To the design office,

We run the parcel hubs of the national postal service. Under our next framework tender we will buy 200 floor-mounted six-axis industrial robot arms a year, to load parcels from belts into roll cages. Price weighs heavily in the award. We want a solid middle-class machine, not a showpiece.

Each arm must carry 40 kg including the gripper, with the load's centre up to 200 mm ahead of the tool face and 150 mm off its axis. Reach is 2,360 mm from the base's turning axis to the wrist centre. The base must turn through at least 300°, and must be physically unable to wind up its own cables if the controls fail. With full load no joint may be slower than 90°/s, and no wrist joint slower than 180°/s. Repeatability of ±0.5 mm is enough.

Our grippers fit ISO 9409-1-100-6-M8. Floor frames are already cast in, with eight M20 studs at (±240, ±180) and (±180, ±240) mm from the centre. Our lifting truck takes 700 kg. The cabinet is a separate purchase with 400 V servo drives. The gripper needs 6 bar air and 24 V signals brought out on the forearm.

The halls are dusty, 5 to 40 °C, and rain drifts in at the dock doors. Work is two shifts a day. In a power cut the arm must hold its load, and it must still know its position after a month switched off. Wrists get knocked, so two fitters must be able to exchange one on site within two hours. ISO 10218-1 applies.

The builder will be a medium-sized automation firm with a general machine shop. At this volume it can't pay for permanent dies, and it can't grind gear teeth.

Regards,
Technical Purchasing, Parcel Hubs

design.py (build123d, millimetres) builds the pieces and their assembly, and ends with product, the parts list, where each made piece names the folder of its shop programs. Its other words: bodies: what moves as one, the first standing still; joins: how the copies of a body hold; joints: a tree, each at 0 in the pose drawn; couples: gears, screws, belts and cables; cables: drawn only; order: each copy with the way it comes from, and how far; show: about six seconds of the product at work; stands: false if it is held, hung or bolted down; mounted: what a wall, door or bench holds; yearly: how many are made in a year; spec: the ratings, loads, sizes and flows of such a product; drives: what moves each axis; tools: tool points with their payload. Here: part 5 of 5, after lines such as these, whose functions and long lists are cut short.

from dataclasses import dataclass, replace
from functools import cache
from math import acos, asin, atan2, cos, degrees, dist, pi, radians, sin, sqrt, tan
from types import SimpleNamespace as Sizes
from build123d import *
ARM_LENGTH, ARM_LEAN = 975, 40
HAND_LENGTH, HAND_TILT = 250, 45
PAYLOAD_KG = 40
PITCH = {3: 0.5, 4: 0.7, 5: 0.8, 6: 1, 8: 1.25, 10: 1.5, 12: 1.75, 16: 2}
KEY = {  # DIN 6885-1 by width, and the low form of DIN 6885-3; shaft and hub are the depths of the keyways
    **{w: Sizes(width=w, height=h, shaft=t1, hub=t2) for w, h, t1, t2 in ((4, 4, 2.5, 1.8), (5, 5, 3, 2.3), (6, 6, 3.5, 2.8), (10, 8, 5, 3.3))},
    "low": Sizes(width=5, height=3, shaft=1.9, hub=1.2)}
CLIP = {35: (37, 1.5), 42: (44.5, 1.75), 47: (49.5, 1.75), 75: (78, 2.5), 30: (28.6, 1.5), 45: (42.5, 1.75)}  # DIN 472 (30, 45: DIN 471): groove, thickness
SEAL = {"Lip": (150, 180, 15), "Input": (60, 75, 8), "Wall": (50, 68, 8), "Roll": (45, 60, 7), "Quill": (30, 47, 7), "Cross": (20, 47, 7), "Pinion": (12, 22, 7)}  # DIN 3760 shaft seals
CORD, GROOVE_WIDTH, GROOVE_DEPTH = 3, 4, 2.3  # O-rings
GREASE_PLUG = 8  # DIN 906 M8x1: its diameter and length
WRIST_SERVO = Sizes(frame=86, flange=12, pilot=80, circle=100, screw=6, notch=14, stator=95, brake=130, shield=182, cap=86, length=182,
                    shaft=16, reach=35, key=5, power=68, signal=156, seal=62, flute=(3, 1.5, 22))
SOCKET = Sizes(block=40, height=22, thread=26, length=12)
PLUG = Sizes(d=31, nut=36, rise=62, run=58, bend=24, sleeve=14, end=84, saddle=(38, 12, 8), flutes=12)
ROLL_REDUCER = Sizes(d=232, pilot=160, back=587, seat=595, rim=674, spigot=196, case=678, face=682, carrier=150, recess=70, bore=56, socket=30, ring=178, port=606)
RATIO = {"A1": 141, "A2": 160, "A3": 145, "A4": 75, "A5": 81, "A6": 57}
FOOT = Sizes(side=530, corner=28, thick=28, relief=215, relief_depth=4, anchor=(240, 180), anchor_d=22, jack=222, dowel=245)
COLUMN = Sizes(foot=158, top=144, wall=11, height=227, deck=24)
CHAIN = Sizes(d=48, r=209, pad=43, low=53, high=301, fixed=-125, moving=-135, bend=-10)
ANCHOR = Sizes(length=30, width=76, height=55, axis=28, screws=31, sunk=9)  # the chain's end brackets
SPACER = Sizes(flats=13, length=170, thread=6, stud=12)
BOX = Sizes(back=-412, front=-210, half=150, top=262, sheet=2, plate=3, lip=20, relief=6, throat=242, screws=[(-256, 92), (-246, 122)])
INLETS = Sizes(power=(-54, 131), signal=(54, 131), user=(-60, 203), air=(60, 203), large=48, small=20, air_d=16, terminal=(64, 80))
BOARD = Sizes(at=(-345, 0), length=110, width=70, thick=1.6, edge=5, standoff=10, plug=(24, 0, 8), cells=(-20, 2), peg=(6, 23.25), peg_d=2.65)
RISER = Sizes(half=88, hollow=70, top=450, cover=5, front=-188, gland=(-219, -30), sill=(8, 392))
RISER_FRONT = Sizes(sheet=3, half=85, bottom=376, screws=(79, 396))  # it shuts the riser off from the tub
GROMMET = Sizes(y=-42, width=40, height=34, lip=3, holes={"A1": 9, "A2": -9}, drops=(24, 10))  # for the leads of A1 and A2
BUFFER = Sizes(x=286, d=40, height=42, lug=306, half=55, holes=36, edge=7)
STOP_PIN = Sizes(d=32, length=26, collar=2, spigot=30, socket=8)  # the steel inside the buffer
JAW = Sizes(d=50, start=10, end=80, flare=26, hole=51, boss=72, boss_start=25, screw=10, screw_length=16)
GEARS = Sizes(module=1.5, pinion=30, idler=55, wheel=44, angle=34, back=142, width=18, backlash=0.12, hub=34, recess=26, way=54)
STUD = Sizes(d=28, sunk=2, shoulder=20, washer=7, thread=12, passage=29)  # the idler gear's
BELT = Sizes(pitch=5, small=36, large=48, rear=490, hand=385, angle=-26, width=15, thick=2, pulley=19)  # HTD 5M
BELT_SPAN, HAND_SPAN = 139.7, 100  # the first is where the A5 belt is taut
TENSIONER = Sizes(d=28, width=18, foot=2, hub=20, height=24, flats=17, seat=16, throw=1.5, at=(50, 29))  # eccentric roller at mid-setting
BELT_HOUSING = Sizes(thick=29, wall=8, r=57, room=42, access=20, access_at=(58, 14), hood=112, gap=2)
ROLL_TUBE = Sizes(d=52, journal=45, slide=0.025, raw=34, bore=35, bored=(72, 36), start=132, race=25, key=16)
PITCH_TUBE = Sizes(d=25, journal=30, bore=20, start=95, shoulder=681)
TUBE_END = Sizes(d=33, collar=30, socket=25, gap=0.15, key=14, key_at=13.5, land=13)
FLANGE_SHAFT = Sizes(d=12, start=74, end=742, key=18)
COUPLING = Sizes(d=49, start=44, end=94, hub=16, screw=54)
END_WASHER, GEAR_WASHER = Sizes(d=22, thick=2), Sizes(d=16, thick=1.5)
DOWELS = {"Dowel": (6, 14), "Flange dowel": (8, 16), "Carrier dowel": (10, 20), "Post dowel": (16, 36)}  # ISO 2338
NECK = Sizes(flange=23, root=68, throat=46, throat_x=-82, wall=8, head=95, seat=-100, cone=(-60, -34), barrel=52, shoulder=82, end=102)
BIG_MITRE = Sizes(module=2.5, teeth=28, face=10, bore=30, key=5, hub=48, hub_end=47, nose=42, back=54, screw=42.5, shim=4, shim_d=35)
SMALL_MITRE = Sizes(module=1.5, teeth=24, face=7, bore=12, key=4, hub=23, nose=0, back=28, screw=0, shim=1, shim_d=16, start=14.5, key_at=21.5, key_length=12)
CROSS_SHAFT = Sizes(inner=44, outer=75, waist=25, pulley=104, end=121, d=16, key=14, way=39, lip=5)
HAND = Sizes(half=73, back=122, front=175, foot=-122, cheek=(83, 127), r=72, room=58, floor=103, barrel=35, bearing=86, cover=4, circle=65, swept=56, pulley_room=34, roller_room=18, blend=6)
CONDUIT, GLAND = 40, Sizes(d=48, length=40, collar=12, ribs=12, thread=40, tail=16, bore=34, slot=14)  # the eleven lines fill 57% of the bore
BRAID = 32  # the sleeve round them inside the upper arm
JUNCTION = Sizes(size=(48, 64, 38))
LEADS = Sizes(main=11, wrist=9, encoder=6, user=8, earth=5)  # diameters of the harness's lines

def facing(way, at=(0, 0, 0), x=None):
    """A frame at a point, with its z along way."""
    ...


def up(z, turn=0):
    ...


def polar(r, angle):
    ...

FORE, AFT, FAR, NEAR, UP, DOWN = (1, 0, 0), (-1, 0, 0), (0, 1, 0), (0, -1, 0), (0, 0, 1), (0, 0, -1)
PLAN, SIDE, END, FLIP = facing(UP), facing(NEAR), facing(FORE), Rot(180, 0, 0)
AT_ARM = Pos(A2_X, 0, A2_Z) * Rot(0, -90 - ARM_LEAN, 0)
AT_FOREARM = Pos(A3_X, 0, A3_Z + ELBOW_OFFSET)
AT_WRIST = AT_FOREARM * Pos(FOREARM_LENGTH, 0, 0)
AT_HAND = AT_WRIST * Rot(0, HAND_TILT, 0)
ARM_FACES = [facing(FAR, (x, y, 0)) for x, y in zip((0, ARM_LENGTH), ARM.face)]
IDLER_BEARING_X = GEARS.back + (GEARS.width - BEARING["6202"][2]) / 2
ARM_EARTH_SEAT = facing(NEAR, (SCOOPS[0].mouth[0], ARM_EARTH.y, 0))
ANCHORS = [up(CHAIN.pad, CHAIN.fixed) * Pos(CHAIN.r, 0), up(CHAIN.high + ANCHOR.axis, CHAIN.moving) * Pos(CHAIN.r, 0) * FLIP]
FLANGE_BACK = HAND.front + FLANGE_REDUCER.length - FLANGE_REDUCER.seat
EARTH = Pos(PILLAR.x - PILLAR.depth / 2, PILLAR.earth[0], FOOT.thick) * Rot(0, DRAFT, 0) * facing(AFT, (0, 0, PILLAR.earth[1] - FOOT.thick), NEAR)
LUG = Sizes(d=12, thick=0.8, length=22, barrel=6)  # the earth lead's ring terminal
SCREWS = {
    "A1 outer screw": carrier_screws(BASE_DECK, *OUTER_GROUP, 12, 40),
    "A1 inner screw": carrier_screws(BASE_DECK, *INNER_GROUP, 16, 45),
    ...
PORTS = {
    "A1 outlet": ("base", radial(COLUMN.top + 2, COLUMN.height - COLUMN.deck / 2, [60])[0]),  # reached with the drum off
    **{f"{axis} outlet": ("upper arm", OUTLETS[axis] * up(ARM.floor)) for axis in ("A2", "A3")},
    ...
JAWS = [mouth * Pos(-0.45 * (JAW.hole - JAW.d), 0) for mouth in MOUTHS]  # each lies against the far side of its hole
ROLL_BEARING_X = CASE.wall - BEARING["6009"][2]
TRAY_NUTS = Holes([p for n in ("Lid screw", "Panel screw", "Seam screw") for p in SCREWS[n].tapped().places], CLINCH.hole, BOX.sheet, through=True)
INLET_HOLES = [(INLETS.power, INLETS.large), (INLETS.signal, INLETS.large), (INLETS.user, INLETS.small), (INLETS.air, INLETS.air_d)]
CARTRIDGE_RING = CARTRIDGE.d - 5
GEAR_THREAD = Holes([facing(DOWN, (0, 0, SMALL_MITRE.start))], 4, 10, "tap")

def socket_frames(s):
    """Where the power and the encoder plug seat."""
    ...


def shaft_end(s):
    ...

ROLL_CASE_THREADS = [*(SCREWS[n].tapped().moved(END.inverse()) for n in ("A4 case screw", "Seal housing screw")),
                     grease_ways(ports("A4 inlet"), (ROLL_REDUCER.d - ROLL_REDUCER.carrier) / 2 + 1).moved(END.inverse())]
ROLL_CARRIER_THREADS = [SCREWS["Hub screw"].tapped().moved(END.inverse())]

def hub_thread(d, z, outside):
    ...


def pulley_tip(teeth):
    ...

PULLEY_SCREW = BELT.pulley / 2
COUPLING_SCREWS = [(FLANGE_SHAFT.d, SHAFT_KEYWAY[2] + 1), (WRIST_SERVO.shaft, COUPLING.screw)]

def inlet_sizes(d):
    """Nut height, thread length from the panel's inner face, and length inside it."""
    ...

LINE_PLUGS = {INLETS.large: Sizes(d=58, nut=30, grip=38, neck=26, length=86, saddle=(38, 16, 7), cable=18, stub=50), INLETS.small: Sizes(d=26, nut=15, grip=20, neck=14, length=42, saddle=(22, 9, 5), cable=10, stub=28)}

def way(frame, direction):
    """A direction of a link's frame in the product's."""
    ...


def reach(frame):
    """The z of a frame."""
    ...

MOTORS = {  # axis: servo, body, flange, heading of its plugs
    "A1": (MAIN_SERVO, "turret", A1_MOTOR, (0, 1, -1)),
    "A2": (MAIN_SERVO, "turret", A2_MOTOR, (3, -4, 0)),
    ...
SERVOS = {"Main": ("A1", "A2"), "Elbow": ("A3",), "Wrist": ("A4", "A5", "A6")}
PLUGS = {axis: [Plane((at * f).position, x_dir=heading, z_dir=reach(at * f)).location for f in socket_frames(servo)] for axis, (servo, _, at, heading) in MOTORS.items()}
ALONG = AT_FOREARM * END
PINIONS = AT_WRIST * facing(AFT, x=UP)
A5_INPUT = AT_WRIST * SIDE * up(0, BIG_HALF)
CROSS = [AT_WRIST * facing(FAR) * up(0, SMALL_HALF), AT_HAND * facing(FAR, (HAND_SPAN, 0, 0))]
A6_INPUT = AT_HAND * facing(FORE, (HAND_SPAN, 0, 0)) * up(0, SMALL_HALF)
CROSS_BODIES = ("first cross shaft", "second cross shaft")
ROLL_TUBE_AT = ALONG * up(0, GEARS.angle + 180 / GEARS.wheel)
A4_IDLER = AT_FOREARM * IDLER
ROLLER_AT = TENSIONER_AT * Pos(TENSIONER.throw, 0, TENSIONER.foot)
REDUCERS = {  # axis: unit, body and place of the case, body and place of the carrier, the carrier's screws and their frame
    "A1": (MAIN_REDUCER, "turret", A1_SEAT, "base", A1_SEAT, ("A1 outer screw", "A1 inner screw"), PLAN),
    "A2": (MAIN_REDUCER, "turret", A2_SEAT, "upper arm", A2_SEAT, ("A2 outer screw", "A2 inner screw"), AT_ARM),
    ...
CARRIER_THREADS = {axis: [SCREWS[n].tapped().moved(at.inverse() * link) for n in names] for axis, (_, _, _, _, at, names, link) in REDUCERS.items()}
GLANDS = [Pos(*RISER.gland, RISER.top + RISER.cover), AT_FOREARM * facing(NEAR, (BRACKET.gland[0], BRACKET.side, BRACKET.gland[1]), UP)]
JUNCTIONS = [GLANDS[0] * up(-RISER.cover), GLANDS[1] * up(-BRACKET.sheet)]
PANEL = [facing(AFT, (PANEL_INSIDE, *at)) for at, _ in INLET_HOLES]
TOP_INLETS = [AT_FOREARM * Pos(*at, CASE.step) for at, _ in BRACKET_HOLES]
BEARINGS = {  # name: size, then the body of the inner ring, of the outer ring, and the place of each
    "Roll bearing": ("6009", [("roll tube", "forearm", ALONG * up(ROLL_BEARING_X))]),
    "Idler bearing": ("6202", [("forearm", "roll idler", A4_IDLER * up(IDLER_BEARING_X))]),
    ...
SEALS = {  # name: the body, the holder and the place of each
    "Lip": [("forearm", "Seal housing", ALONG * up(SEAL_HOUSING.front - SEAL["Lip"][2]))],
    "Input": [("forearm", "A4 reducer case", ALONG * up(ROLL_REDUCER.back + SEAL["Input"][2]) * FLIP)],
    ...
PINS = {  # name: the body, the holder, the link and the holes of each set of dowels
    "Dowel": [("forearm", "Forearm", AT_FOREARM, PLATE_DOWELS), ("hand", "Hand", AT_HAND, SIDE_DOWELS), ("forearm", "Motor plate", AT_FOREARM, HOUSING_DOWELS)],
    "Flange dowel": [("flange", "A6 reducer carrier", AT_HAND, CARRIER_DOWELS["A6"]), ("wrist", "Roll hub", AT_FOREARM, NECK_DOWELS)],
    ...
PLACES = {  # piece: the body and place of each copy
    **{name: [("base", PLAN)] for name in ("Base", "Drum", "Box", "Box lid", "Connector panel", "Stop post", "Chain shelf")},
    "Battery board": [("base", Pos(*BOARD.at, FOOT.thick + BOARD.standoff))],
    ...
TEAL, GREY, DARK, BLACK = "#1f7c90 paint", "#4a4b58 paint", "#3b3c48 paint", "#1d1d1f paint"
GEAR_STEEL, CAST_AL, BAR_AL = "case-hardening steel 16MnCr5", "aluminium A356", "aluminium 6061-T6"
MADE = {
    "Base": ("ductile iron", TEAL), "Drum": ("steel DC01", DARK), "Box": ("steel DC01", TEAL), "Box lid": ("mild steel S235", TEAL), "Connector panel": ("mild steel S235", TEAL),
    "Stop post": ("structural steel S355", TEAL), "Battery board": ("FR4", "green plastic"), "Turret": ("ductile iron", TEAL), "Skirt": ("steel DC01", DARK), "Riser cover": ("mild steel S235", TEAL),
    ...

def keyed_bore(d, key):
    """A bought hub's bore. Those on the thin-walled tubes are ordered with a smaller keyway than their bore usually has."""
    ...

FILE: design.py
SERVO_DATA = {  # name, and the grams of stator, brake, encoder, socket and rotor
    "Main": ("AC servo motor 180 frame 400 V 7 kW 33.4 N m, 2000 rpm (3000 most), with shaft seal, 24 V brake 50 N m and 17-bit multi-turn encoder", (16500, 4800, 1100, 100, 5500)),
    "Elbow": ("AC servo motor 130 frame 400 V 3 kW 14.3 N m, 2000 rpm (3000 most), with shaft seal, 24 V brake 20 N m and 17-bit multi-turn encoder", (7600, 2300, 700, 100, 2300)),
    "Wrist": ("AC servo motor 86 frame 400 V 1.25 kW 4 N m, 3000 rpm (5000 most), with shaft seal, 24 V brake 4 N m and 17-bit multi-turn encoder", (2400, 800, 400, 100, 700)),
}
REDUCER_DATA = {  # name, and the grams of case, carrier and input
    **dict.fromkeys(("A1", "A2"), ("cycloidal reducer size 500, 4900 N m, tilting moment 11000 N m", (17000, 38500, 1500))),
    "A3": ("cycloidal reducer size 160, 1600 N m", (7000, 14500, 600)),
    "A4": (f"hollow cycloidal reducer size 50, 490 N m, input {keyed_bore(ROLL_TUBE.journal, 'low')}", (8000, 6000, 600)),
    "A5": (f"cycloidal reducer size 40, 412 N m, with input bearing, input shaft {BIG_MITRE.bore} with special keyway {BIG_MITRE.key} N9 x {KEY[BIG_MITRE.key].shaft}, cut to order", (3600, 5300, 400)),
    "A6": ("cycloidal reducer size 20, 167 N m, with input bearing", (1900, 2600, 200)),
}
PAINTED = ("A2 outer", "A2 inner", "A3 outer", "A3 inner", "A4 case", "Seal housing", "Neck", "A5 case", "A5 carrier", "Side plate", "Cover", "Panel", "Lid", "Riser")


def female(*patterns):
    return [{"male": False, "d": h.d, "pitch": h.thread(), "from": tuple(p.position), "to": tuple((p * up(-h.depth)).position)} for h in patterns for p in h.places]


def thread(male, d, pitch, start, end, frame=PLAN):
    return [{"male": male, "d": d, "pitch": pitch, "from": tuple((frame * up(start)).position), "to": tuple((frame * up(end)).position)}]


def bought(name, material="steel C45", finish="steel", **more):
    return {"bought": name, "material": material, "finish": finish, **more}


def servo_pieces(size):
    (name, grams), s = SERVO_DATA[size], MOTORS[SERVOS[size][0]][0]
    power, signal = (thread(True, SOCKET.thread, 1.5, 0, SOCKET.length, f) for f in socket_frames(s))
    parts = (("stator", BLACK, []), ("brake", BLACK, []), ("encoder", GREY, signal), ("socket", GREY, power), ("rotor", "steel", female(shaft_end(s))))
    return {f"{size} servo {part}": bought(name, finish=finish, grams=g, threads=threads) for (part, finish, threads), g in zip(parts, grams)}


def reducer_pieces(axis):
    name, grams = REDUCER_DATA[axis]
    threads = (ROLL_CASE_THREADS, ROLL_CARRIER_THREADS, []) if axis == "A4" else ([], CARRIER_THREADS[axis], [GEAR_THREAD] * (axis == "A6"))
    finishes = ({"A4": DARK, "A5": TEAL}.get(axis, "steel"), "steel", "steel")
    return {f"{axis} reducer {part}": bought(f"{name}, ratio {RATIO[axis]}", finish=finish, grams=g, threads=female(*holes))
            for part, finish, g, holes in zip(("case", "carrier", "input"), finishes, grams, threads)}


def inlet_pieces(name, d, what, finish):
    nut, length, _ = inlet_sizes(d)
    pieces = {f"{name} socket": bought(f"{what} M{d}", "brass C360" if finish == "brass" else BAR_AL, finish, threads=thread(True, d, 1.5, 0, length)),
              f"{name} nut": bought(f"{'square ' * (d == INLETS.small)}lock nut M{d}x1.5", BAR_AL, "aluminium", threads=thread(False, d, 1.5, 0, nut))}
    if d in LINE_PLUGS:
        lead = f"cabinet's {name.lower()} lead with keyed circular plug M{d}"
        pieces[f"{name} plug"] = bought(lead, BAR_AL, "aluminium", threads=thread(False, d, 1.5, 0, length - nut - BOX.plate + 1))
        pieces[f"{name} cable"] = bought(lead, "PVC", "#58585a plastic")
    return pieces


def mitre_piece(g):
    return bought(f"mitre gear m{g.module} z{g.teeth}, {keyed_bore(g.bore, g.key)}, hardened and ground", GEAR_STEEL, threads=female(hub_thread(g.bore, g.screw, g.hub)) if g.screw else [])


def pulley_piece(teeth, d, flanged, set_screw=True):
    threads = female(hub_thread(d, PULLEY_SCREW, 2 * pulley_tip(teeth))) if set_screw else []
    return bought(f"timing pulley HTD {teeth}-5M-{BELT.width}, {keyed_bore(d, 5)}" + ", flanged" * flanged, threads=threads)


PIECES = {
    **{name: {"folder": name.lower().replace(" ", "_"), "material": material, "finish": finish} for name, (material, finish) in MADE.items()},
    **{name: piece for size in SERVOS for name, piece in servo_pieces(size).items()},
    **{name: piece for axis in RATIO for name, piece in reducer_pieces(axis).items()},
    **inlet_pieces("Power", INLETS.large, "circular panel socket, key N, 500 V, 6 poles 46 A, 12 poles 20 A, 12 poles 5 A and leading earth,", "aluminium"),
    **inlet_pieces("Signal", INLETS.large, "circular panel socket, key W, 42 poles 24 V 2 A,", "aluminium"),
    **inlet_pieces("User", INLETS.small, "keyed circular panel socket 12 poles 24 V 2 A", "aluminium"),
    **inlet_pieces("Air", INLETS.air_d, "bulkhead air coupling", "brass"),
    **{name: bought(f"right-angle circular plug M{SOCKET.thread} with cable clamp, {poles}", BAR_AL, "#454a5c paint", grams=130, threads=thread(False, SOCKET.thread, 1.5, 0, SOCKET.length + 1))
       for name, poles in (("Motor plug", "key N, 3 poles 500 V 46 A, 2 brake poles and earth"), ("Encoder plug", "key W, 9 poles 24 V 2 A"))},
    **{f"{a} case ring": {"bought": f"ORING {r[0].pilot - 5}x{CORD}", "material": "rubber NBR"} for a, r in REDUCERS.items()},
    **{f"{a} motor ring": {"bought": f"ORING {MOTORS[a][0].seal}x{CORD}", "material": "rubber NBR"} for a in ("A1", "A2", "A3", "A4")},
    **{name: {"bought": f"ORING {inner}x{CORD}", "material": "rubber NBR"} for name, inner in (("A4 case ring", ROLL_REDUCER.ring), ("Cartridge ring", CARTRIDGE_RING))},
    **{f"{name} {part}": bought(f"ball bearing {size}{'-2RS' * (name != 'Roll bearing')} C3", "bearing steel 100Cr6") for name, (size, _) in BEARINGS.items() for part in ("inner", "outer")},
    **{name: bought(f"circlip DIN {472 if CLIP[d][0] > d else 471} {d}x{CLIP[d][1]}", "spring steel", "blackened steel", flexible=True)
       for name, d in (("Roll bearing clip", 75), ("Wheel clip", 45), ("Idler bearing clip", 35), ("Pitch bearing clip", 47), ("Tube clip", 30), ("Cross bearing clip", 42))},
    **{name: bought(f"parallel key DIN 6885-{3 if w == 'low' else 1} A {KEY[w].width}x{KEY[w].height}x{length}")
       for name, w, length in (("Roll key", "low", ROLL_TUBE.key), ("Pitch key", 5, TUBE_END.key), ("Coupling key", 4, FLANGE_SHAFT.key), ("Mitre key", 4, SMALL_MITRE.key_length),
                               ("Pulley key", 5, CROSS_SHAFT.key))},
    "Large mitre gear": mitre_piece(BIG_MITRE),
    "Small mitre gear": mitre_piece(SMALL_MITRE),
    **{name: bought(f"ground shim ring {g.bore}x{g.shim_d}x{g.shim}, from a set in steps of 0.05") for name, g in (("Large shim", BIG_MITRE), ("Small shim", SMALL_MITRE))},
    "Motor pulley": pulley_piece(BELT.small, WRIST_SERVO.shaft, True),
    "Tube pulley": pulley_piece(BELT.large, PITCH_TUBE.journal, False),
    "Hand pulley": pulley_piece(BELT.small, CROSS_SHAFT.d, True, False),
    "Pitch belt": bought(f"timing belt HTD {BELT.rear}-5M-{BELT.width}", "rubber CR", "black rubber"),
    "Hand belt": bought(f"timing belt HTD {BELT.hand}-5M-{BELT.width}", "rubber CR", "black rubber"),
    **{f"Tensioner {part}": bought(f"eccentric belt tension roller {TENSIONER.d} x {TENSIONER.width}, throw {TENSIONER.throw}, on sealed needles, for M6") for part in ("hub", "roller")},
    "Seal race": bought(f"needle bearing inner ring IR {ROLL_TUBE.journal}x{SEAL['Wall'][0]}x{ROLL_TUBE.race}, hardened and plunge-ground", "bearing steel 100Cr6"),
    "Access cap": bought(f"ribbed sealing cap for a hole of {BELT_HOUSING.access}", "TPE", "black rubber"),
    "Coupling": bought(f"bellows coupling {COUPLING.d} x {COUPLING.end - COUPLING.start}, 20 N m, keyed bores {WRIST_SERVO.shaft} and {FLANGE_SHAFT.d}", grams=280,
                       threads=female(*(hub_thread(d, z, COUPLING.d) for d, z in COUPLING_SCREWS))),
    **{f"{name} seal": bought("radial shaft seal {}x{}x{}".format(*size), "rubber FKM", "black rubber") for name, size in SEAL.items()},
    **{f"{name} screw": {"bought": "ISO4026 M4x6"} for name in ("Coupling", "Pulley", "Mitre")},
    "End washer": bought(f"shaft end washer M5 x {END_WASHER.d}"),
    "Gear washer": bought(f"shaft end washer M4 x {GEAR_WASHER.d}"),
    "Gear screw": {"bought": "ISO7380 M4x10"},
    "Slide washer": {"bought": "ISO7089 M6"},
    "Idler washer": bought(f"shaft end washer M8 x {STUD.shoulder} x {STUD.washer}"),
    "Input screw": {"bought": "ISO4762 M8x25"},
    "End screw": {"bought": "ISO7380 M5x12"},
    **{name: {"bought": f"ISO2338 {d}x{length}"} for name, (d, length) in DOWELS.items()},
    "Spacer": bought(f"hexagon spacer bolt M{SPACER.thread} x {SPACER.length}, male and female", finish="zinc steel",
                     threads=thread(True, SPACER.thread, PITCH[SPACER.thread], 0, -SPACER.stud) + thread(False, SPACER.thread, PITCH[SPACER.thread], SPACER.length, SPACER.length - SPACER.stud)),
    "Grommet": bought(f"slit slide-in cable grommet {GROMMET.width} x {GROMMET.height}, for two leads of {LEADS.main} and two of {LEADS.encoder}", "rubber NBR", "black rubber"),
    "Chain anchor": bought(f"end bracket with strain relief for a rotary energy chain {CHAIN.d}", "PA6-GF30", "black plastic"),
    "Clinch nut": {"bought": "CLINCH M4"},
    "Earth lug": bought("toothed ring terminal M6 for 6 mm2", "copper", "tin"),
    "Grease plug": bought("screw plug DIN 906 M8x1", finish=TEAL, threads=thread(True, GREASE_PLUG, 1, 0, -GREASE_PLUG)),
    "Standoff": {"bought": f"STANDOFF M3x{BOARD.standoff}"},
    "Grease nipple": bought("grease nipple DIN 71412 M8x1", finish="zinc steel", threads=thread(True, 8, 1, 0, -6)),
    "Buffer": bought(f"polyurethane buffer sleeve {STOP_PIN.d} x {BUFFER.d} x {BUFFER.height - STOP_PIN.collar}, 90 Shore A", "TPU", "#f1f0c4 plastic"),
    "Conduit gland": bought(f"divisible conduit gland M{GLAND.thread}x1.5 with strain relief", "PA6", "#6f6f70 plastic", threads=thread(True, GLAND.thread, 1.5, 0, -GLAND.tail)),
    "Conduit jaw": bought(f"split conduit clamping jaw {JAW.d} x {JAW.end - JAW.start} with trumpet, for corrugated conduit {CONDUIT}", "PA6", "black plastic"),
    "Jaw screw": {"bought": f"ISO4026 M{JAW.screw}x{JAW.screw_length}", "finish": TEAL},
    "Junction box": bought("divisible harness breakout block with cable clamps, 500 V", "PA6-GF30 V0", "black plastic", grams=160, threads=thread(False, GLAND.thread, 1.5, 0, -GLAND.tail)),
    **{name: {"bought": f"{s.kind} M{s.size}x{s.length}", "finish": TEAL if name[:-6] in PAINTED else "blackened steel"} for name, s in SCREWS.items()},
}
for bright in ("Earth screw", "Arm earth screw", "Front screw", "Terminal screw"):
    PIECES[bright]["finish"] = "zinc steel"


def every(*names):
    return [f"{name}-{k + 1}" for name in names for k in range(len(PLACES[name]))]


BODIES = {"base": []}
for piece_name, piece_places in PLACES.items():
    for copy_name, (body_name, _) in zip(every(piece_name), piece_places):
        BODIES.setdefault(body_name, []).append(copy_name)


def bearing(name, k=1):
    return [f"{name} bearing inner-{k}", f"{name} bearing outer-{k}"]


# The roll bearing is open, and lets the bath's oil through to the wall seal; the others are sealed and greased for life.
# Seats are warmed to 80 C, so that no pressing force passes through the balls.
# Each shaft but the cross shafts is located at one end only: an outer ring without a seat here or among the bonded ones floats in its bore, but the one in the bearing sleeve is shut in by shoulder and circlip.
# A small bearing in steel is pressed on one ring only, which takes 9 um of its 11 to 25 um of C3 clearance. The idler's inner ring is clamped by its washer.
BEARING_FITS = [("Roll", 1, "Roll tube-1", "Forearm-1"), ("Idler", 1, None, "Roll idler-1"), ("Pitch", 1, "Tube nose-1"), ("Pitch", 2, "Tube end-1"),
                ("Quill", 1, "Pitch quill-1", "Cartridge-1"), ("Quill", 2, "Pitch quill-1"), ("Shaft", 1, "Flange shaft-1"), ("Shaft", 2, "Flange shaft-1"),
                ("Pinion", 1, "Pinion shaft-1"), ("Shaft", 3, "Pinion shaft-1"), *(("Cross", k, "Cross shaft-1", "Wrist housing-1") for k in (1, 2)),
                *(("Cross", k, "Cross shaft-2", "Hand-1") for k in (3, 4)), ("Cheek", 1, "Wrist housing-1")]
BONDED_RINGS = [("Shaft bearing outer-2", "Tube end-1"), ("Pinion bearing outer-1", "Pitch quill-1")]
DOWEL_HOLDERS = {copy: f"{holder}-1" for name, sets in PINS.items() for copy, holder in zip(every(name), (holder for _, holder, _, holes in sets for _ in holes[0].places))}
JOINS = [
    *([race, seat, "press"] for name, k, *seats in BEARING_FITS for race, seat in zip(bearing(name, k), seats) if seat),
    *([part, "Box-1", "press"] for part in every("Standoff", "Clinch nut")),
    *([dowel, holder, "press"] for dowel, holder in DOWEL_HOLDERS.items()),
    *([seal, f"{holder}-1", "press"] for name, fits in SEALS.items() for seal, (_, holder, _) in zip(every(f"{name} seal"), fits)),
    *([end, "Pitch tube-1", "glue"] for end in every("Tube end", "Tube nose")),  # retaining compound; it cures with both ground journals in V-blocks, true within 0.02
    *([race, seat, "glue"] for race, seat in BONDED_RINGS),
    ["Bearing sleeve-1", "Motor plate-1", "press"], ["Seal race-1", "Roll tube-1", "press"], ["Buffer-1", "Stop pin-1", "press"], ["Access cap-1", "Belt housing-1", "press"],
]


def hinge(name, on, moves, frame, limits=None, axis=UP):
    return {"name": name, "type": "hinge", "on": on, "moves": moves, "at": tuple(frame.position), "axis": way(frame, axis), **({"range": limits} if limits else {})}


# A2 to A6 are limited by the cabinet's safety-rated axis monitor, which also keeps the arm off the floor; A2 goes past 120 degrees only on a pedestal.
JOINTS = [
    hinge("A1", "base", "turret", up(COLUMN.height), (-170, 170)),
    hinge("A2", "turret", "upper arm", AT_ARM * ARM_FACES[0], (ARM_LEAN - 60, ARM_LEAN + 130)),
    hinge("A3", "upper arm", "forearm", AT_ARM * ARM_FACES[1], (-80 - ARM_LEAN, 70 - ARM_LEAN)),
    hinge("A4", "forearm", "wrist", ALONG * up(ROLL_REDUCER.rim), (-350, 350)),
    hinge("A5", "wrist", "hand", AT_WRIST * facing(FAR), (-115 - HAND_TILT, 115 - HAND_TILT)),
    hinge("A6", "hand", "flange", AT_HAND * END * up(FLANGE_BACK), (-350, 350)),
    *(hinge(f"{a} rotor", MOTORS[a][1], f"{a} rotor", MOTORS[a][2]) for a in ("A1", "A2", "A3", "A4", "A5")),
    hinge("roll tube", "forearm", "roll tube", ALONG * up(ROLL_BEARING_X)),
    hinge("roll idler", "forearm", "roll idler", A4_IDLER * up(IDLER_BEARING_X)),
    hinge("A5 input", "wrist", "A5 input", A5_INPUT * up(-NECK.seat)),
    hinge("pitch tube", "wrist", "pitch tube", PINIONS * up(BIG_MITRE.back)),
    hinge("A6 input", "hand", "A6 input", A6_INPUT * up(HAND.front - HAND_SPAN)),
    hinge(CROSS_BODIES[1], "hand", CROSS_BODIES[1], CROSS[1] * up(CROSS_SHAFT.outer)),
    hinge(CROSS_BODIES[0], "wrist", CROSS_BODIES[0], CROSS[0] * up(CROSS_SHAFT.outer)),
    hinge("A6 rotor", "wrist", "A6 rotor", PINIONS * up(SMALL_MITRE.back)),
    hinge("hand roller", "hand", "hand roller", ROLLER_AT * up(TENSIONER.width / 2)),
]


def reduced(axis, follower, sense):
    return {"follows": follower, "drive": axis, "ratio": sense * RATIO[axis], "between": [f"{axis} reducer input-1", f"{axis} reducer carrier-1"], "unit": True}


COUPLES = [
    reduced("A1", "A1 rotor", 1), reduced("A2", "A2 rotor", -1), reduced("A3", "A3 rotor", 1), reduced("A4", "roll tube", 1), reduced("A5", "A5 input", -1), reduced("A6", "A6 input", 1),
    {"follows": "roll idler", "drive": "roll tube", "ratio": -GEARS.wheel / GEARS.idler, "between": ["Roll idler-1", "Roll wheel-1"]},
    {"follows": "A4 rotor", "drive": "roll idler", "ratio": -GEARS.idler / GEARS.pinion, "between": ["Roll pinion-1", "Roll idler-1"]},
    {"follows": "pitch tube", "drive": "A5 input", "ratio": -1, "between": ["Large mitre gear-1", "Large mitre gear-2"]},
    {"follows": "A5 rotor", "drive": "pitch tube", "between": ["Motor pulley-1", "Tube pulley-1"], "belt": "Pitch belt-1"},
    {"follows": CROSS_BODIES[1], "drive": "A6 input", "ratio": -1, "between": ["Small mitre gear-3", "Small mitre gear-4"]},
    {"follows": CROSS_BODIES[0], "drive": CROSS_BODIES[1], "between": ["Hand pulley-1", "Hand pulley-2"], "belt": "Hand belt-1"},
    {"follows": "A6 rotor", "drive": CROSS_BODIES[0], "ratio": -1, "between": ["Small mitre gear-1", "Small mitre gear-2"]},
    {"follows": "hand roller", "drive": CROSS_BODIES[1], "between": ["Tensioner roller-1", "Hand pulley-2"], "belt": "Hand belt-1", "crossed": True},
]


def servo(axis):
    """The copies of an axis's motor: stator, brake, encoder, socket, rotor."""
    size = next(size for size, axes in SERVOS.items() if axis in axes)
    return [f"{size} servo {part}-{SERVOS[size].index(axis) + 1}" for part in ("stator", "brake", "encoder", "socket", "rotor")]


RATINGS = {"A1": (3100, 7800, 120), "A2": (4000, 10000, 100), "A3": (1600, 4000, 120), "A4": (350, 980, 220), "A5": (300, 900, 220), "A6": (160, 410, 300)}  # N m, N m, degrees a second
DRIVES = [{"joint": axis, "by": servo(axis)[::4], "rated": rated, "peak": peak, "speed": speed, "brake": True, **{"A5": {"with": "A4"}, "A6": {"with": "A4"}}.get(axis, {})}
          for axis, (rated, peak, speed) in RATINGS.items()]


# ---------------------------------------------------------------- order of assembly
def put(names, direction=None, travel=0):
    names = [names] if isinstance(names, str) else names
    return {"put": names, **({"from": direction, "travel": travel} if direction else {})}


def fit(name, travel, k=1, back=False):
    """A copy that goes in along its own z."""
    z = Vector(reach(PLACES[name][k - 1][1]))
    return put(f"{name}-{k}", tuple(-z if back else z), travel)


def drive_in(*names):
    """Screws, all at once where they are parallel."""
    result = []
    for name in names:
        ways = {}
        for copy, (_, at) in zip(every(name), PLACES[name]):
            ways.setdefault(tuple(round(v, 4) for v in reach(at)), []).append(copy)
        result += [put(group_copies, direction, SCREWS[name].length + 3) for direction, group_copies in ways.items()]
    return result


def ring_in(name):
    """Screws of a flange behind which the link swells: each comes in from its own side."""
    seats, back = [at for _, at in PLACES[name]], SCREWS[name].length + 3
    middle = sum((at.position for at in seats), Vector()) / len(seats)
    return [{"put": [copy], "path": [tuple(Vector(reach(at)) * back), tuple((at.position - middle) * 2)]} for copy, at in zip(every(name), seats)]


def group(name, contents, direction, travel):
    return [{"group": name, "steps": contents}, put("@" + name, direction, travel)]


def pins(holder):
    """The dowels that are pressed into a piece."""
    return [fit(copy.rpartition("-")[0], 40, int(copy[-1])) for copy, seat in DOWEL_HOLDERS.items() if seat == f"{holder}-1"]


def reducer(axis, *more):
    unit = [f"{axis} reducer {part}-1" for part in ("case", "carrier", "input")[:3 if more else 2]]
    ready = [put(unit), fit(f"{axis} case ring", 90, back=True), *pins(f"{axis} reducer carrier"), *more]
    return [*group(f"{axis} reducer", ready, reach(REDUCERS[axis][2]), 160), *drive_in(f"{axis} case screw")]


def motor(axis):
    back = reach(MOTORS[axis][2] * FLIP)
    geared = [put(servo(axis)), fit(f"{axis} reducer input", 90), fit("Input screw", 90, int(axis[1]))]
    return [put(f"{axis} motor ring-1", back, 30), *group(f"{axis} motor", geared, back, 420), *drive_in(f"{axis} motor screw")]


def large_mitre(k):
    return [fit("Large shim", 45, k, back=True), fit("Pitch key", 10, k + 1), fit("Large mitre gear", 45, k, back=True), fit("Mitre screw", 25, k)]


def small_mitre(k):
    return [fit("Small shim", 30, k, back=True), fit("Mitre key", 10, k), fit("Small mitre gear", 30, k, back=True), fit("Gear washer", 10, k), fit("Gear screw", 15, k)]


def cross_shaft(k):
    ready = [put(f"Cross shaft-{k}"), put(bearing("Cross", 2 * k - 1), NEAR, 50), put(bearing("Cross", 2 * k), FAR, 55), *small_mitre(k + 1)]
    return [*group(f"cross shaft {k}", ready, FAR, 130), fit("Cross bearing clip", 50, k), fit("Cross seal", 40, k), fit("Pulley key", 10, k)]


def inlet(name, k):
    outer = [fit(f"{name} plug", 30, k)] if f"{name} plug-{k}" in BODIES["base"] else []
    for step in outer:
        step["put"].append(f"{name} cable-{k}")
    return [fit(f"{name} socket", 30, k, back=True), fit(f"{name} nut", 30, k), *outer]


def plugs(*names):
    return [fit("Grease plug", 12, list(PORTS).index(name) + 1) for name in names]


def motor_plugs(*numbers):
    return [fit(name, 20, k) for k in numbers for name in ("Motor plug", "Encoder plug")]


def end_screw(k):
    return [fit("End washer", 20, k), fit("End screw", 25, k)]


# Joint faces round grease that have no O-ring get flange sealant. Seals go over spline, square, keyways and grooves on a fitting sleeve.
# The cross, quill and pinion seals lie behind sealed bearings, so each is packed with grease as it goes in.
TOOL_WAY = way(AT_HAND, FORE)
TURRET_STEPS = [put("Turret-1"), put("Riser front-1", FORE, 10), *drive_in("Front screw"), put("Grommet-1", UP, 40),
                *reducer("A1"), fit("Grease nipple", 20, 1), fit("Grease nipple", 20, 2), *motor("A1"), *reducer("A2"), *motor("A2"),
                fit("Chain anchor", 60, 2), *drive_in("Hanger screw"),
                put("Skirt-1", DOWN, 140), *drive_in("Skirt screw"), fit("Stop pin", 20), *drive_in("Stop pin screw"), fit("Buffer", 45),
                *group("riser", [put("Riser cover-1"), fit("Junction box", 20, back=True), fit("Conduit gland", 30)], UP, 120), *drive_in("Riser screw"),
                *motor_plugs(1, 2)]
HAND_STEPS = [put("Hand-1"), *pins("Hand"), *plugs("A6 inlet", "A6 outlet"), *cross_shaft(2), *reducer("A6", *small_mitre(4)), put("Tool flange-1", TOOL_WAY, 30), *drive_in("Flange screw")]
PINION_STEPS = [put("Pinion shaft-1"), put(bearing("Pinion"), FORE, 30), *small_mitre(1)]
CARTRIDGE_STEPS = [put("Cartridge-1"), fit("Cartridge ring", 30, back=True), *group("quill", [put("Pitch quill-1"), put(bearing("Quill", 1), FORE, 45)], FORE, 260), fit("Pitch bearing clip", 45),
                   *large_mitre(1), put(bearing("Quill", 2), AFT, 80), fit("Quill seal", 70),
                   *group("pinion", PINION_STEPS, FORE, 320), put(bearing("Shaft", 3), AFT, 50), fit("Pinion seal", 45)]
WRIST_STEPS = [put("Wrist housing-1"), *group("cartridge", CARTRIDGE_STEPS, AFT, 320), *drive_in("Cartridge screw"), *cross_shaft(1),
               *reducer("A5", *large_mitre(2)), put(bearing("Cheek"), FAR, 50), *group("hand", HAND_STEPS, FAR, 60),
               put("Side plate-1", NEAR, 40), *drive_in("A5 carrier screw", "Side plate screw"), *plugs("A5 inlet", "A5 outlet"),
               *group("hand belt", [put(every("Hand pulley")), {"put": ["Hand belt-1"], "in_place": "wound"}], FAR, 40), *end_screw(2), *end_screw(3),
               put(["Tensioner hub-1", "Tensioner roller-1"], FAR, 40), *drive_in("Hand tensioner screw"), put("Belt cover-1", FAR, 30), *drive_in("Cover screw")]
SLEEVE_STEPS = [put("Bearing sleeve-1"), put(bearing("Pitch", 2), FORE, 30), fit("Pitch bearing clip", 20, 2), put("Roll seal-1", FORE, 20)]
SHAFT_STEPS = [put("Pitch tube-1"), put("Tube end-1", AFT, 30), put("Tube nose-1", FORE, 30), put("Flange shaft-1", FORE, 660), put(bearing("Shaft", 2), AFT, 40), put(bearing("Shaft", 1), FORE, 40)]
PLATE_STEPS = [put("Motor plate-1"), *pins("Motor plate"), *group("bearing sleeve", SLEEVE_STEPS, FORE, 30), fit("Idler stud", 20),
               *group("idler", [put("Roll idler-1"), put(bearing("Idler"), FORE, 25), fit("Idler bearing clip", 20)], FORE, 30), fit("Idler washer", 20), *drive_in("Idler screw"),
               *group("shafts", SHAFT_STEPS, FORE, 90), put("Tube clip-2", AFT, 60)]
A5_STEPS = [put(servo("A5")), put("Motor pulley-1", FORE, 40), fit("Pulley screw", 30, 2), put("Motor slide-1", FORE, 45), *drive_in("A5 motor screw"), {"put": ["Pitch belt-1"], "in_place": "wound"}]
# The A4 reducer slides on along two guide studs in its case's threads, while its input is turned to find the key.
A4_STEPS = [put([f"A4 reducer {part}-1" for part in ("case", "carrier", "input")]), put("Input seal-1", AFT, 20), put("Roll seal-2", FORE, 20), fit("A4 case ring", 20), *pins("A4 reducer carrier")]
# The wrist goes on last, as a finished unit, and comes off again by its neck screws alone. It rests on its collar, and is rocked there until spline, square and dowel drop in, one after the other.
FOREARM_STEPS = [
    put("Forearm-1"), *pins("Forearm"), fit("Grease nipple", 20, 3), *plugs("oil drain", "oil filler"), *reducer("A3"),
    put("Wall seal-1", AFT, 350), put(bearing("Roll"), AFT, 350), put("Roll bearing clip-1", AFT, 350),
    *group("roll tube", [put("Roll tube-1"), put("Seal race-1", AFT, 90), fit("Roll key", 10, 2)], FORE, 480), put("Wheel spacer-1", AFT, 350),
    {"put": ["Roll key-1"], "path": [tuple(Vector(way(ROLL_TUBE_AT, FORE)) * 10), (-60, 0, 0)]}, put("Roll wheel-1", AFT, 350), put("Wheel clip-1", AFT, 60),
    *group("A4 reducer", A4_STEPS, FORE, 60), *ring_in("A4 case screw"),
    *group("seal housing", [put("Seal housing-1"), put("Lip seal-1", FORE, 30)], FORE, 30), *drive_in("Seal housing screw"), put("Roll hub-1", FORE, 70), *drive_in("Hub screw"),
    *plugs("A4 inlet", "A4 outlet"), *pins("Roll hub"), *group("motor plate", PLATE_STEPS, AFT, 900), *drive_in("Plate screw"),
    put(bearing("Pitch", 1), FORE, 90), put("Tube clip-1", FORE, 80), fit("Inner sleeve", 40), fit("Outer sleeve", 70),
    fit("Pitch key", 10, 1), fit("Coupling key", 10), put("Tube pulley-1", AFT, 300), fit("Pulley screw", 40, 1),
    *group("A5 motor", A5_STEPS, AFT, 280), put(every("Slide washer"), AFT, 10), *drive_in("Slide screw"), put("Coupling-1", AFT, 250), fit("Coupling screw", 20),
    put("Belt housing-1", AFT, 300), *drive_in("Housing screw"), fit("Access cap", 20),
    put("Lantern-1", AFT, 250), put(servo("A6"), AFT, 250), *drive_in("A6 motor screw"), fit("Coupling screw", 60, 2),
    put("A4 motor ring-1", AFT, 300), *group("A4 motor", [put(servo("A4")), put("Roll pinion-1", FORE, 50), *end_screw(1)], AFT, 300), *drive_in("A4 motor screw"), *motor("A3"),
    *group("bracket", [put("Conduit bracket-1"), fit("Junction box", 10, 2, back=True), fit("Conduit gland", 30, 2), *inlet("User", 2), *inlet("Air", 2)], UP, 120), *drive_in("Bracket screw"),
    *motor_plugs(3, 4, 5, 6), *group("wrist", WRIST_STEPS, FORE, 80), *ring_in("Neck screw")]
ARM_STEPS = [put("Upper arm-1"), {"put": ["Earth lug-2"], "path": [way(AT_ARM, leg) for leg in ((0, -20, 0), (-20, 0, 0), (0, -130, 0))]}, *drive_in("Arm earth screw"),
             *(step for k in (1, 2) for step in (fit("Conduit jaw", 130, k, back=True), fit("Jaw screw", 25, k)))]
BOX_STEPS = [put("Box-1"), put(every("Standoff"), DOWN, 15), *(fit("Clinch nut", 4, k + 1) for k in range(len(TRAY_NUTS.places))), put("Battery board-1", UP, 20), *drive_in("Board screw")]
ORDER = [
    put("Base-1"), *plugs("A1 outlet"), fit("Earth lug", 20), *drive_in("Earth screw"), *pins("Base"), put("Stop post-1", UP, 30), *drive_in("Stop screw"),
    *group("box", BOX_STEPS, AFT, 150), *drive_in("Box screw"), fit("Chain anchor", 20), *drive_in("Anchor screw"),
    put(every("Spacer"), UP, 20), put("Chain shelf-1", UP, 140), *drive_in("Shelf screw"), put("Box lid-1", AFT, 150), *drive_in("Lid screw"),
    *group("panel", [put("Connector panel-1"), *inlet("Power", 1), *inlet("Signal", 1), *inlet("User", 1), *inlet("Air", 1)], AFT, 60), *drive_in("Panel screw", "Terminal screw"),
    put("Drum-1", UP, 300), *drive_in("Drum screw", "Seam screw"),  # for service, skirt and drum are sprung open and come off sideways
    *group("turret", TURRET_STEPS, UP, 120), *drive_in("A1 outer screw", "A1 inner screw"),
    *group("upper arm", ARM_STEPS, NEAR, 200), *drive_in("A2 outer screw", "A2 inner screw"),
    *group("forearm", FOREARM_STEPS, FAR, 100), *drive_in("A3 outer screw", "A3 inner screw"), *plugs("A2 outlet", "A3 outlet"),
]


# ---------------------------------------------------------------- cables
ORANGE, GREEN = "#e08a4a rubber", "#12803a rubber"


def stop(body, frame, point, direction):
    return [body, tuple((frame * Pos(*point)).position), way(frame, Vector(direction).normalized())]


def cable(d, finish, *stops):
    return {"d": d, "finish": finish, "through": list(stops)}


def motor_lead(axis, k, outlet, *points):
    """From a motor's power (0) or encoder (1) plug, through points of its link, to the junction box."""
    body = MOTORS[axis][1]
    link, junction = (PLAN, JUNCTIONS[0]) if body == "turret" else (AT_FOREARM, JUNCTIONS[1])
    d = (LEADS.main if axis < "A4" else LEADS.wrist, LEADS.encoder)[k]
    return cable(d, (ORANGE, GREEN)[k], stop(body, PLUGS[axis][k], (PLUG.end, 0, PLUG.rise), FORE), *(stop(body, link, *p) for p in points), stop(body, junction, *outlet))

def turret_lead(axis, k, *points):
    """A lead of A1 or A2, which goes through the riser's grommet."""
    y, z, clear = GROMMET.y + GROMMET.holes[axis], -GROMMET.drops[k], RISER.front + RISER_FRONT.sheet + GROMMET.lip + 2
    return motor_lead(axis, k, ((JUNCTION.size[0] / 2, y - RISER.gland[1], z), AFT), *points, ((clear, y, RISER.top + z), AFT))


def face(x, y):
    return (x, y, -JUNCTION.size[2]), UP


def chain_loop():
    """The energy chain runs round the column on the base's foot, turns up and comes back under the turret."""
    c, bend = CHAIN, (CHAIN.high - CHAIN.low) / 2
    round_ = lambda body, a, z, sense: stop(body, Rot(0, 0, a), (c.r, 0, z), (0, sense, 0))
    return [round_("base", c.fixed, c.pad + ANCHOR.axis, 1), *(round_("base", a, c.low, 1) for a in (*range(c.fixed + 40, c.bend - 20, 40), c.bend)),
            *(stop("turret", up(0, c.bend + degrees(bend * sin(radians(a)) / c.r)), (c.r, 0, c.low + bend - bend * cos(radians(a))), (0, *polar(1, a))) for a in (45, 90, 135)),
            *(round_("turret", a, c.high, -1) for a in (*range(c.bend, c.moving + 20, -40), c.moving))]


def bundle(k, lane, lines, *points):
    """Lines (diameter, finish, across, down) side by side: from an inlet of the base's panel, past the post to their lane in the chain's fixed bracket;
    and from the moving one to the turret's junction box."""
    level = lambda heading, at: facing(heading, at, Vector(heading).cross(Vector(UP)))
    gripped, leaving = (at * level(FAR, (0, s * ANCHOR.length / 2, ANCHOR.axis)) * Pos(*lane) for at, s in zip(ANCHORS, (-1, 1)))
    below = [level(FORE, (PANEL[k] * up(-inlet_sizes(INLET_HOLES[k][1])[2])).position), *(level(heading, at) for at, heading in points), gripped]
    above = [leaving, *(frame * Pos(*lane) for frame in RISER_WAY)]
    return [cable(d, finish, *(stop(body, frame, (u, v, 0), UP) for frame in frames)) for d, finish, u, v in lines for body, frames in (("base", below), ("turret", above))]


def in_jaw(k):
    return [stop("upper arm", AT_ARM * JAWS[k], (0, 0, z), UP) for z in (JAW.start, JAW.end - 5)]


def top_line(k, d, finish, outlet):
    """The same line, from the forearm's junction box to its socket on the bracket."""
    return cable(5, finish, stop("forearm", JUNCTIONS[1], outlet, DOWN), stop("forearm", TOP_INLETS[k], (0, 0, -inlet_sizes(d)[2]), UP))


BOARD_PLUG = Pos(*BOARD.at, FOOT.thick + BOARD.standoff + BOARD.thick) * Pos(*BOARD.plug)
RISER_WAY = [facing((-0.45, 0.8, 0.4), (-203, -72, 316), (-0.87, -0.49, 0)), JUNCTIONS[0] * facing(UP, (0, 0, -JUNCTION.size[2]), (-0.87, -0.49, 0))]
# The thickest lines lie on the outside of the chain's bend.
POWER_LINES = [*((d, ORANGE, k * LEADS.main, v) for d, v in ((LEADS.main, 5), (LEADS.wrist, -5)) for k in (-1, 0, 1)), (LEADS.earth, "green-yellow rubber", 18, -4)]
ENCODER_LINES = [(LEADS.encoder, GREEN, k * LEADS.encoder, s * LEADS.encoder / 2) for s in (-1, 1) for k in (-1, 0, 1)]
CABLES = [
    cable(CHAIN.d, "black plastic", *chain_loop()),
    *bundle(0, (0, 5), POWER_LINES, ((-339, -71, 131), (1, -1.2, 0)), ((-306, -105, 130), (1, -0.6, -0.05)), ((-255, -118, 122), (1, -0.1, -0.25)), ((-190, -131, 88), (1, -0.4, -0.6))),
    *bundle(1, (0, -10.5), ENCODER_LINES, ((-336, 10, 150), (0.15, -1, 0.35)), ((-300, -85, 165), (1, -0.7, -0.1)), ((-250, -114, 148), (1, -0.2, -0.5)), ((-186, -133, 104), (1, -0.4, -0.7))),
    *bundle(2, (13.5, -8.5), [(LEADS.user, "grey rubber", 0, 0)], ((-310, -105, 185), (1, -0.8, -0.5)), ((-252, -130, 148), (1, -0.15, -0.7)), ((-192, -145, 101), (1, -0.35, -0.7))),
    *bundle(3, (-13.5, -8.5), [(LEADS.user, "blue rubber", 0, 0)], ((-345, 5, 205), (0.3, -1, 0)), ((-295, -70, 188), (1, -0.8, -0.5)), ((-245, -99, 150), (1, -0.3, -0.75)), ((-180, -120, 102), (1, -0.45, -0.7))),
    cable(5, "green-yellow rubber", stop("base", PANEL[0], (0, 17, -inlet_sizes(INLETS.large)[2]), DOWN), stop("base", PLAN, (-335, -62, 94), (1, -0.4, -0.7)),
          stop("base", PLAN, (-292, -70, 73), (1, 0.1, -0.1)), stop("base", EARTH, (LUG.length, 0, LUG.barrel / 2), AFT)),
    cable(4, "red rubber", stop("base", BOARD_PLUG, (0, 0, 0), UP), stop("base", PANEL[1], (0, 14, -inlet_sizes(INLETS.large)[2]), UP)),
    top_line(0, INLETS.small, "grey rubber", (-8, 16, -JUNCTION.size[2])),
    top_line(1, INLETS.air_d, "blue rubber", (-21, 16, -JUNCTION.size[2])),
    # 1010 mm lie between gland and mouth at the shoulder, where the arm at its worst angle takes 960; at the elbow 850, where 640 are taken.
    cable(CONDUIT, "black rubber", *(stop("turret", GLANDS[0], (0, 0, z), UP) for z in (12, 35)), stop("turret", PLAN, (-146, -62, 588), (0.86, -0.44, 0.24)),
          stop("turret", PLAN, (0, -250, 579), (2, -1, 0)), stop("upper arm", AT_ARM, (40, -461, 65), (3, -2, -3)), stop("upper arm", AT_ARM, (130, -460, 16), (4, 2.2, -1)), *in_jaw(0)),
    cable(BRAID, "grey rubber", stop("upper arm", AT_ARM * JAWS[0], (0, 0, JAW.end), UP), stop("upper arm", AT_ARM, (500, -275, 0), FORE), stop("upper arm", AT_ARM * JAWS[1], (0, 0, JAW.end), DOWN)),
    cable(CONDUIT, "black rubber", stop("forearm", GLANDS[1], (0, 0, 12), UP), stop("forearm", GLANDS[1], (0, 0, 30), UP), stop("forearm", AT_FOREARM, (-45, -205, 80), (-1, -0.7, -0.35)),
          stop("forearm", AT_FOREARM, (-155, -315, -12), (0, -0.5, -1)), stop("upper arm", AT_ARM, (950, -362, 20), (-1, 0, -0.14)), *in_jaw(1)),
    cable(LEADS.earth, "green-yellow rubber", stop("upper arm", AT_ARM * JAWS[0], (-GLAND.bore / 2 - 2, 0, JAW.end), UP), stop("upper arm", AT_ARM, (322, -264, 0), FAR),
          stop("upper arm", AT_ARM * ARM_EARTH_SEAT, (LUG.length, 0, LUG.barrel / 2), AFT)),
    turret_lead("A1", 0, ((-152, 99, 479), (0.9, 1, -1)), ((-112, 106, 423), (0.5, -0.6, -1)), ((-110, 32, 397), (-0.2, -1, 0.2)), ((-135, -24, 417), (-1, -0.7, 0.4))),
    turret_lead("A1", 1, ((-107, 109, 517), (0.2, 0.2, -1)), ((-100, 102, 432), (0, -0.7, -1)), ((-104, 30, 412), (-0.2, -1, 0.1)), ((-131, -28, 436), (-1, -0.6, 0.3))),
    turret_lead("A2", 0, ((372, 112, 432), (0, -1, -0.55)), ((348, 45, 406), (-0.7, -1, -0.12)), ((295, 10, 412), (-1, -0.2, 0.15)), ((170, -60, 410), (-1, -1, 0)), ((40, -115, 410), AFT), ((-100, -100, 408), (-1, 0.5, 0.1))),
    turret_lead("A2", 1, ((369, 190, 460), (-0.05, -1, -1)), ((345, 95, 394), (-0.4, -1, -0.3)), ((312, 20, 387), (-0.5, -1, 0.12)), ((280, -6, 399), (-1, -0.4, 0.3)),
               ((170, -72, 398), (-1, -1, 0)), ((40, -130, 400), AFT), ((-100, -114, 420), (-1, 0.5, 0.2))),
    motor_lead("A3", 0, face(-14, 24), ((-142, 120, -272), (0.1, -0.3, 1)), ((-100, 68, -105), (0.5, -0.1, 1)), ((-30, 58, 30), (0.6, 0, 1))),
    motor_lead("A3", 1, face(-3, 24), ((-132, 180, -265), (0, -0.5, 1)), ((-112, 75, -110), (0.5, -0.4, 1)), ((-41, 56, 35), (0.6, 0, 1))),
    motor_lead("A4", 0, face(-14, -6), ((-10, 225, -22), (0, -1, -0.8)), ((36, 131, -3), (0.5, -1, 0.4)), ((45, 104, 6), (0.1, -1, 0.5)), ((51, 56, 56), (0.3, -0.9, 1))),
    motor_lead("A4", 1, face(-14, -20), ((-93, 227, -18), (0.3, -1, -0.7)), ((-34, 165, 0), (0.9, -1, 0)), ((30, 102, 8), (0.7, -0.6, 1)), ((66, 54, 61), (0.3, -1, 0.8))),
    motor_lead("A5", 0, face(-14, 9), ((-53, 240, -150), (-1, -0.8, -0.2)), ((-70, 206, -143), (0, -1, 0.6)), ((-18, 149, -116), (0.9, -1, 0.1)), ((22, 95, -112), (0.5, -1, 0.6)),
               ((25, 60, -60), (0, -0.2, 1)), ((25, 57, 45), (0.2, -0.4, 1))),
    motor_lead("A5", 1, face(-3, 9), ((-126, 236, -154), (0, -1, -0.4)), ((-85, 173, -126), (1, -1, 0.3)), ((-13, 105, -113), (0.6, -1, 0.6)), ((0, 83, -98), (0.3, -1, 0.8)), ((22, 40, 84), (0.3, -0.8, 1))),
    motor_lead("A6", 0, face(8, 24), ((-117, 89, 90), (0, 0.1, -1)), ((-31, 39, 41), (1, -0.6, 0.5)), ((19, 24, 108), (1, -0.7, 0.6))),
    motor_lead("A6", 1, face(8, 9), ((-195, 78, 108), (-0.1, 0.3, -1)), ((-77, 29, 54), (1, -0.5, -0.4)), ((-27, 25, 48), (1, 0, 0)), ((46, 32, 104), (0.4, -0.8, 1))),
]

product = {
    "name": "Six-axis industrial robot arm",
    "yearly": 200,
    "pieces": PIECES,
    "bodies": BODIES,
    "joins": JOINS,
    "joints": JOINTS,
    "couples": COUPLES,
    "drives": DRIVES,
    "tools": [{"on": "Tool flange-1", "at": tuple((AT_HAND * Pos(HAND_LENGTH, 0, 0)).position), "payload_kg": PAYLOAD_KG}],
    # The cabinet holds the supplies, the six drivers, the brake outputs and the stop circuit; its leads end at the base's panel.
    # The harness is bought as one tested loom of single chain-rated leads, with no splice: glands, jaws, junction boxes, grommet and chain brackets open to take it.
    #   The plugs of A3 to A6 and the bracket's sockets take their crimped contacts after the conduit has been drawn through the upper arm.
    # 400 V 3-phase from drivers 1 to 6: A1, A2 17 A (peak 42), A3 7.5 A (19), A4 to A6 2.7 A (8), with earth; at top speed no motor's back EMF is over 360 V.
    #   One orange lead for each motor: the power socket, the energy chain, the turret's junction box, (A3 to A6: the conduit and the forearm's junction box), its power plug.
    # 24 V 4 A from the brake supply, one output for each brake (A1, A2 1 A, A3 0.7 A, A4 to A6 0.4 A): two cores of the same orange leads.
    # 5 V 1 A from the drivers' encoder inputs, one green shielded lead for each encoder: from the signal socket the same way to its plug.
    # 3.6 V 0.5 mA from the battery board, which keeps the encoders' turn counts: the red lead to the signal socket, then the green leads.
    #   Its two cells are primary ones, each behind its own fuse and diode, and are changed through the lid with the cabinet on.
    # Earth: the green-yellow lead from the power socket to its own screw on the base, and a second one through chain and conduit to a screw inside the upper arm.
    #   Turret and forearm are earthed by their motors' frames, on masked faces.
    # 24 V 2 A user signals and 6 bar air for the tool: the grey and the blue line, through the conduit to the sockets on the forearm's bracket.
    # Each driver guards its motor against overload. The stop button on the pendant opens the cabinet's contactors: the drives lose power and the spring brakes close.
    "cables": CABLES,
    "order": ORDER,
    "show": [
        {"move": {"A1": -40, "A2": 65, "A3": -45, "A5": 25}, "seconds": 1.5},
        {"move": {"A2": 30, "A3": -40, "A5": -20, "A6": 90}, "seconds": 1},
        {"move": {"A1": 135, "A4": 90, "A5": -90, "A6": 200}, "seconds": 1.6},
        {"move": {"A2": 75, "A3": -55, "A4": 0, "A5": 25}, "seconds": 1.2},
        {"move": {"A1": 0, "A2": 0, "A3": 0, "A5": 0, "A6": 0}, "seconds": 1.5},
    ],
    "stands": False,
    "mounted": ["Base-1"],
    "spec": {"grams": 550000},
}
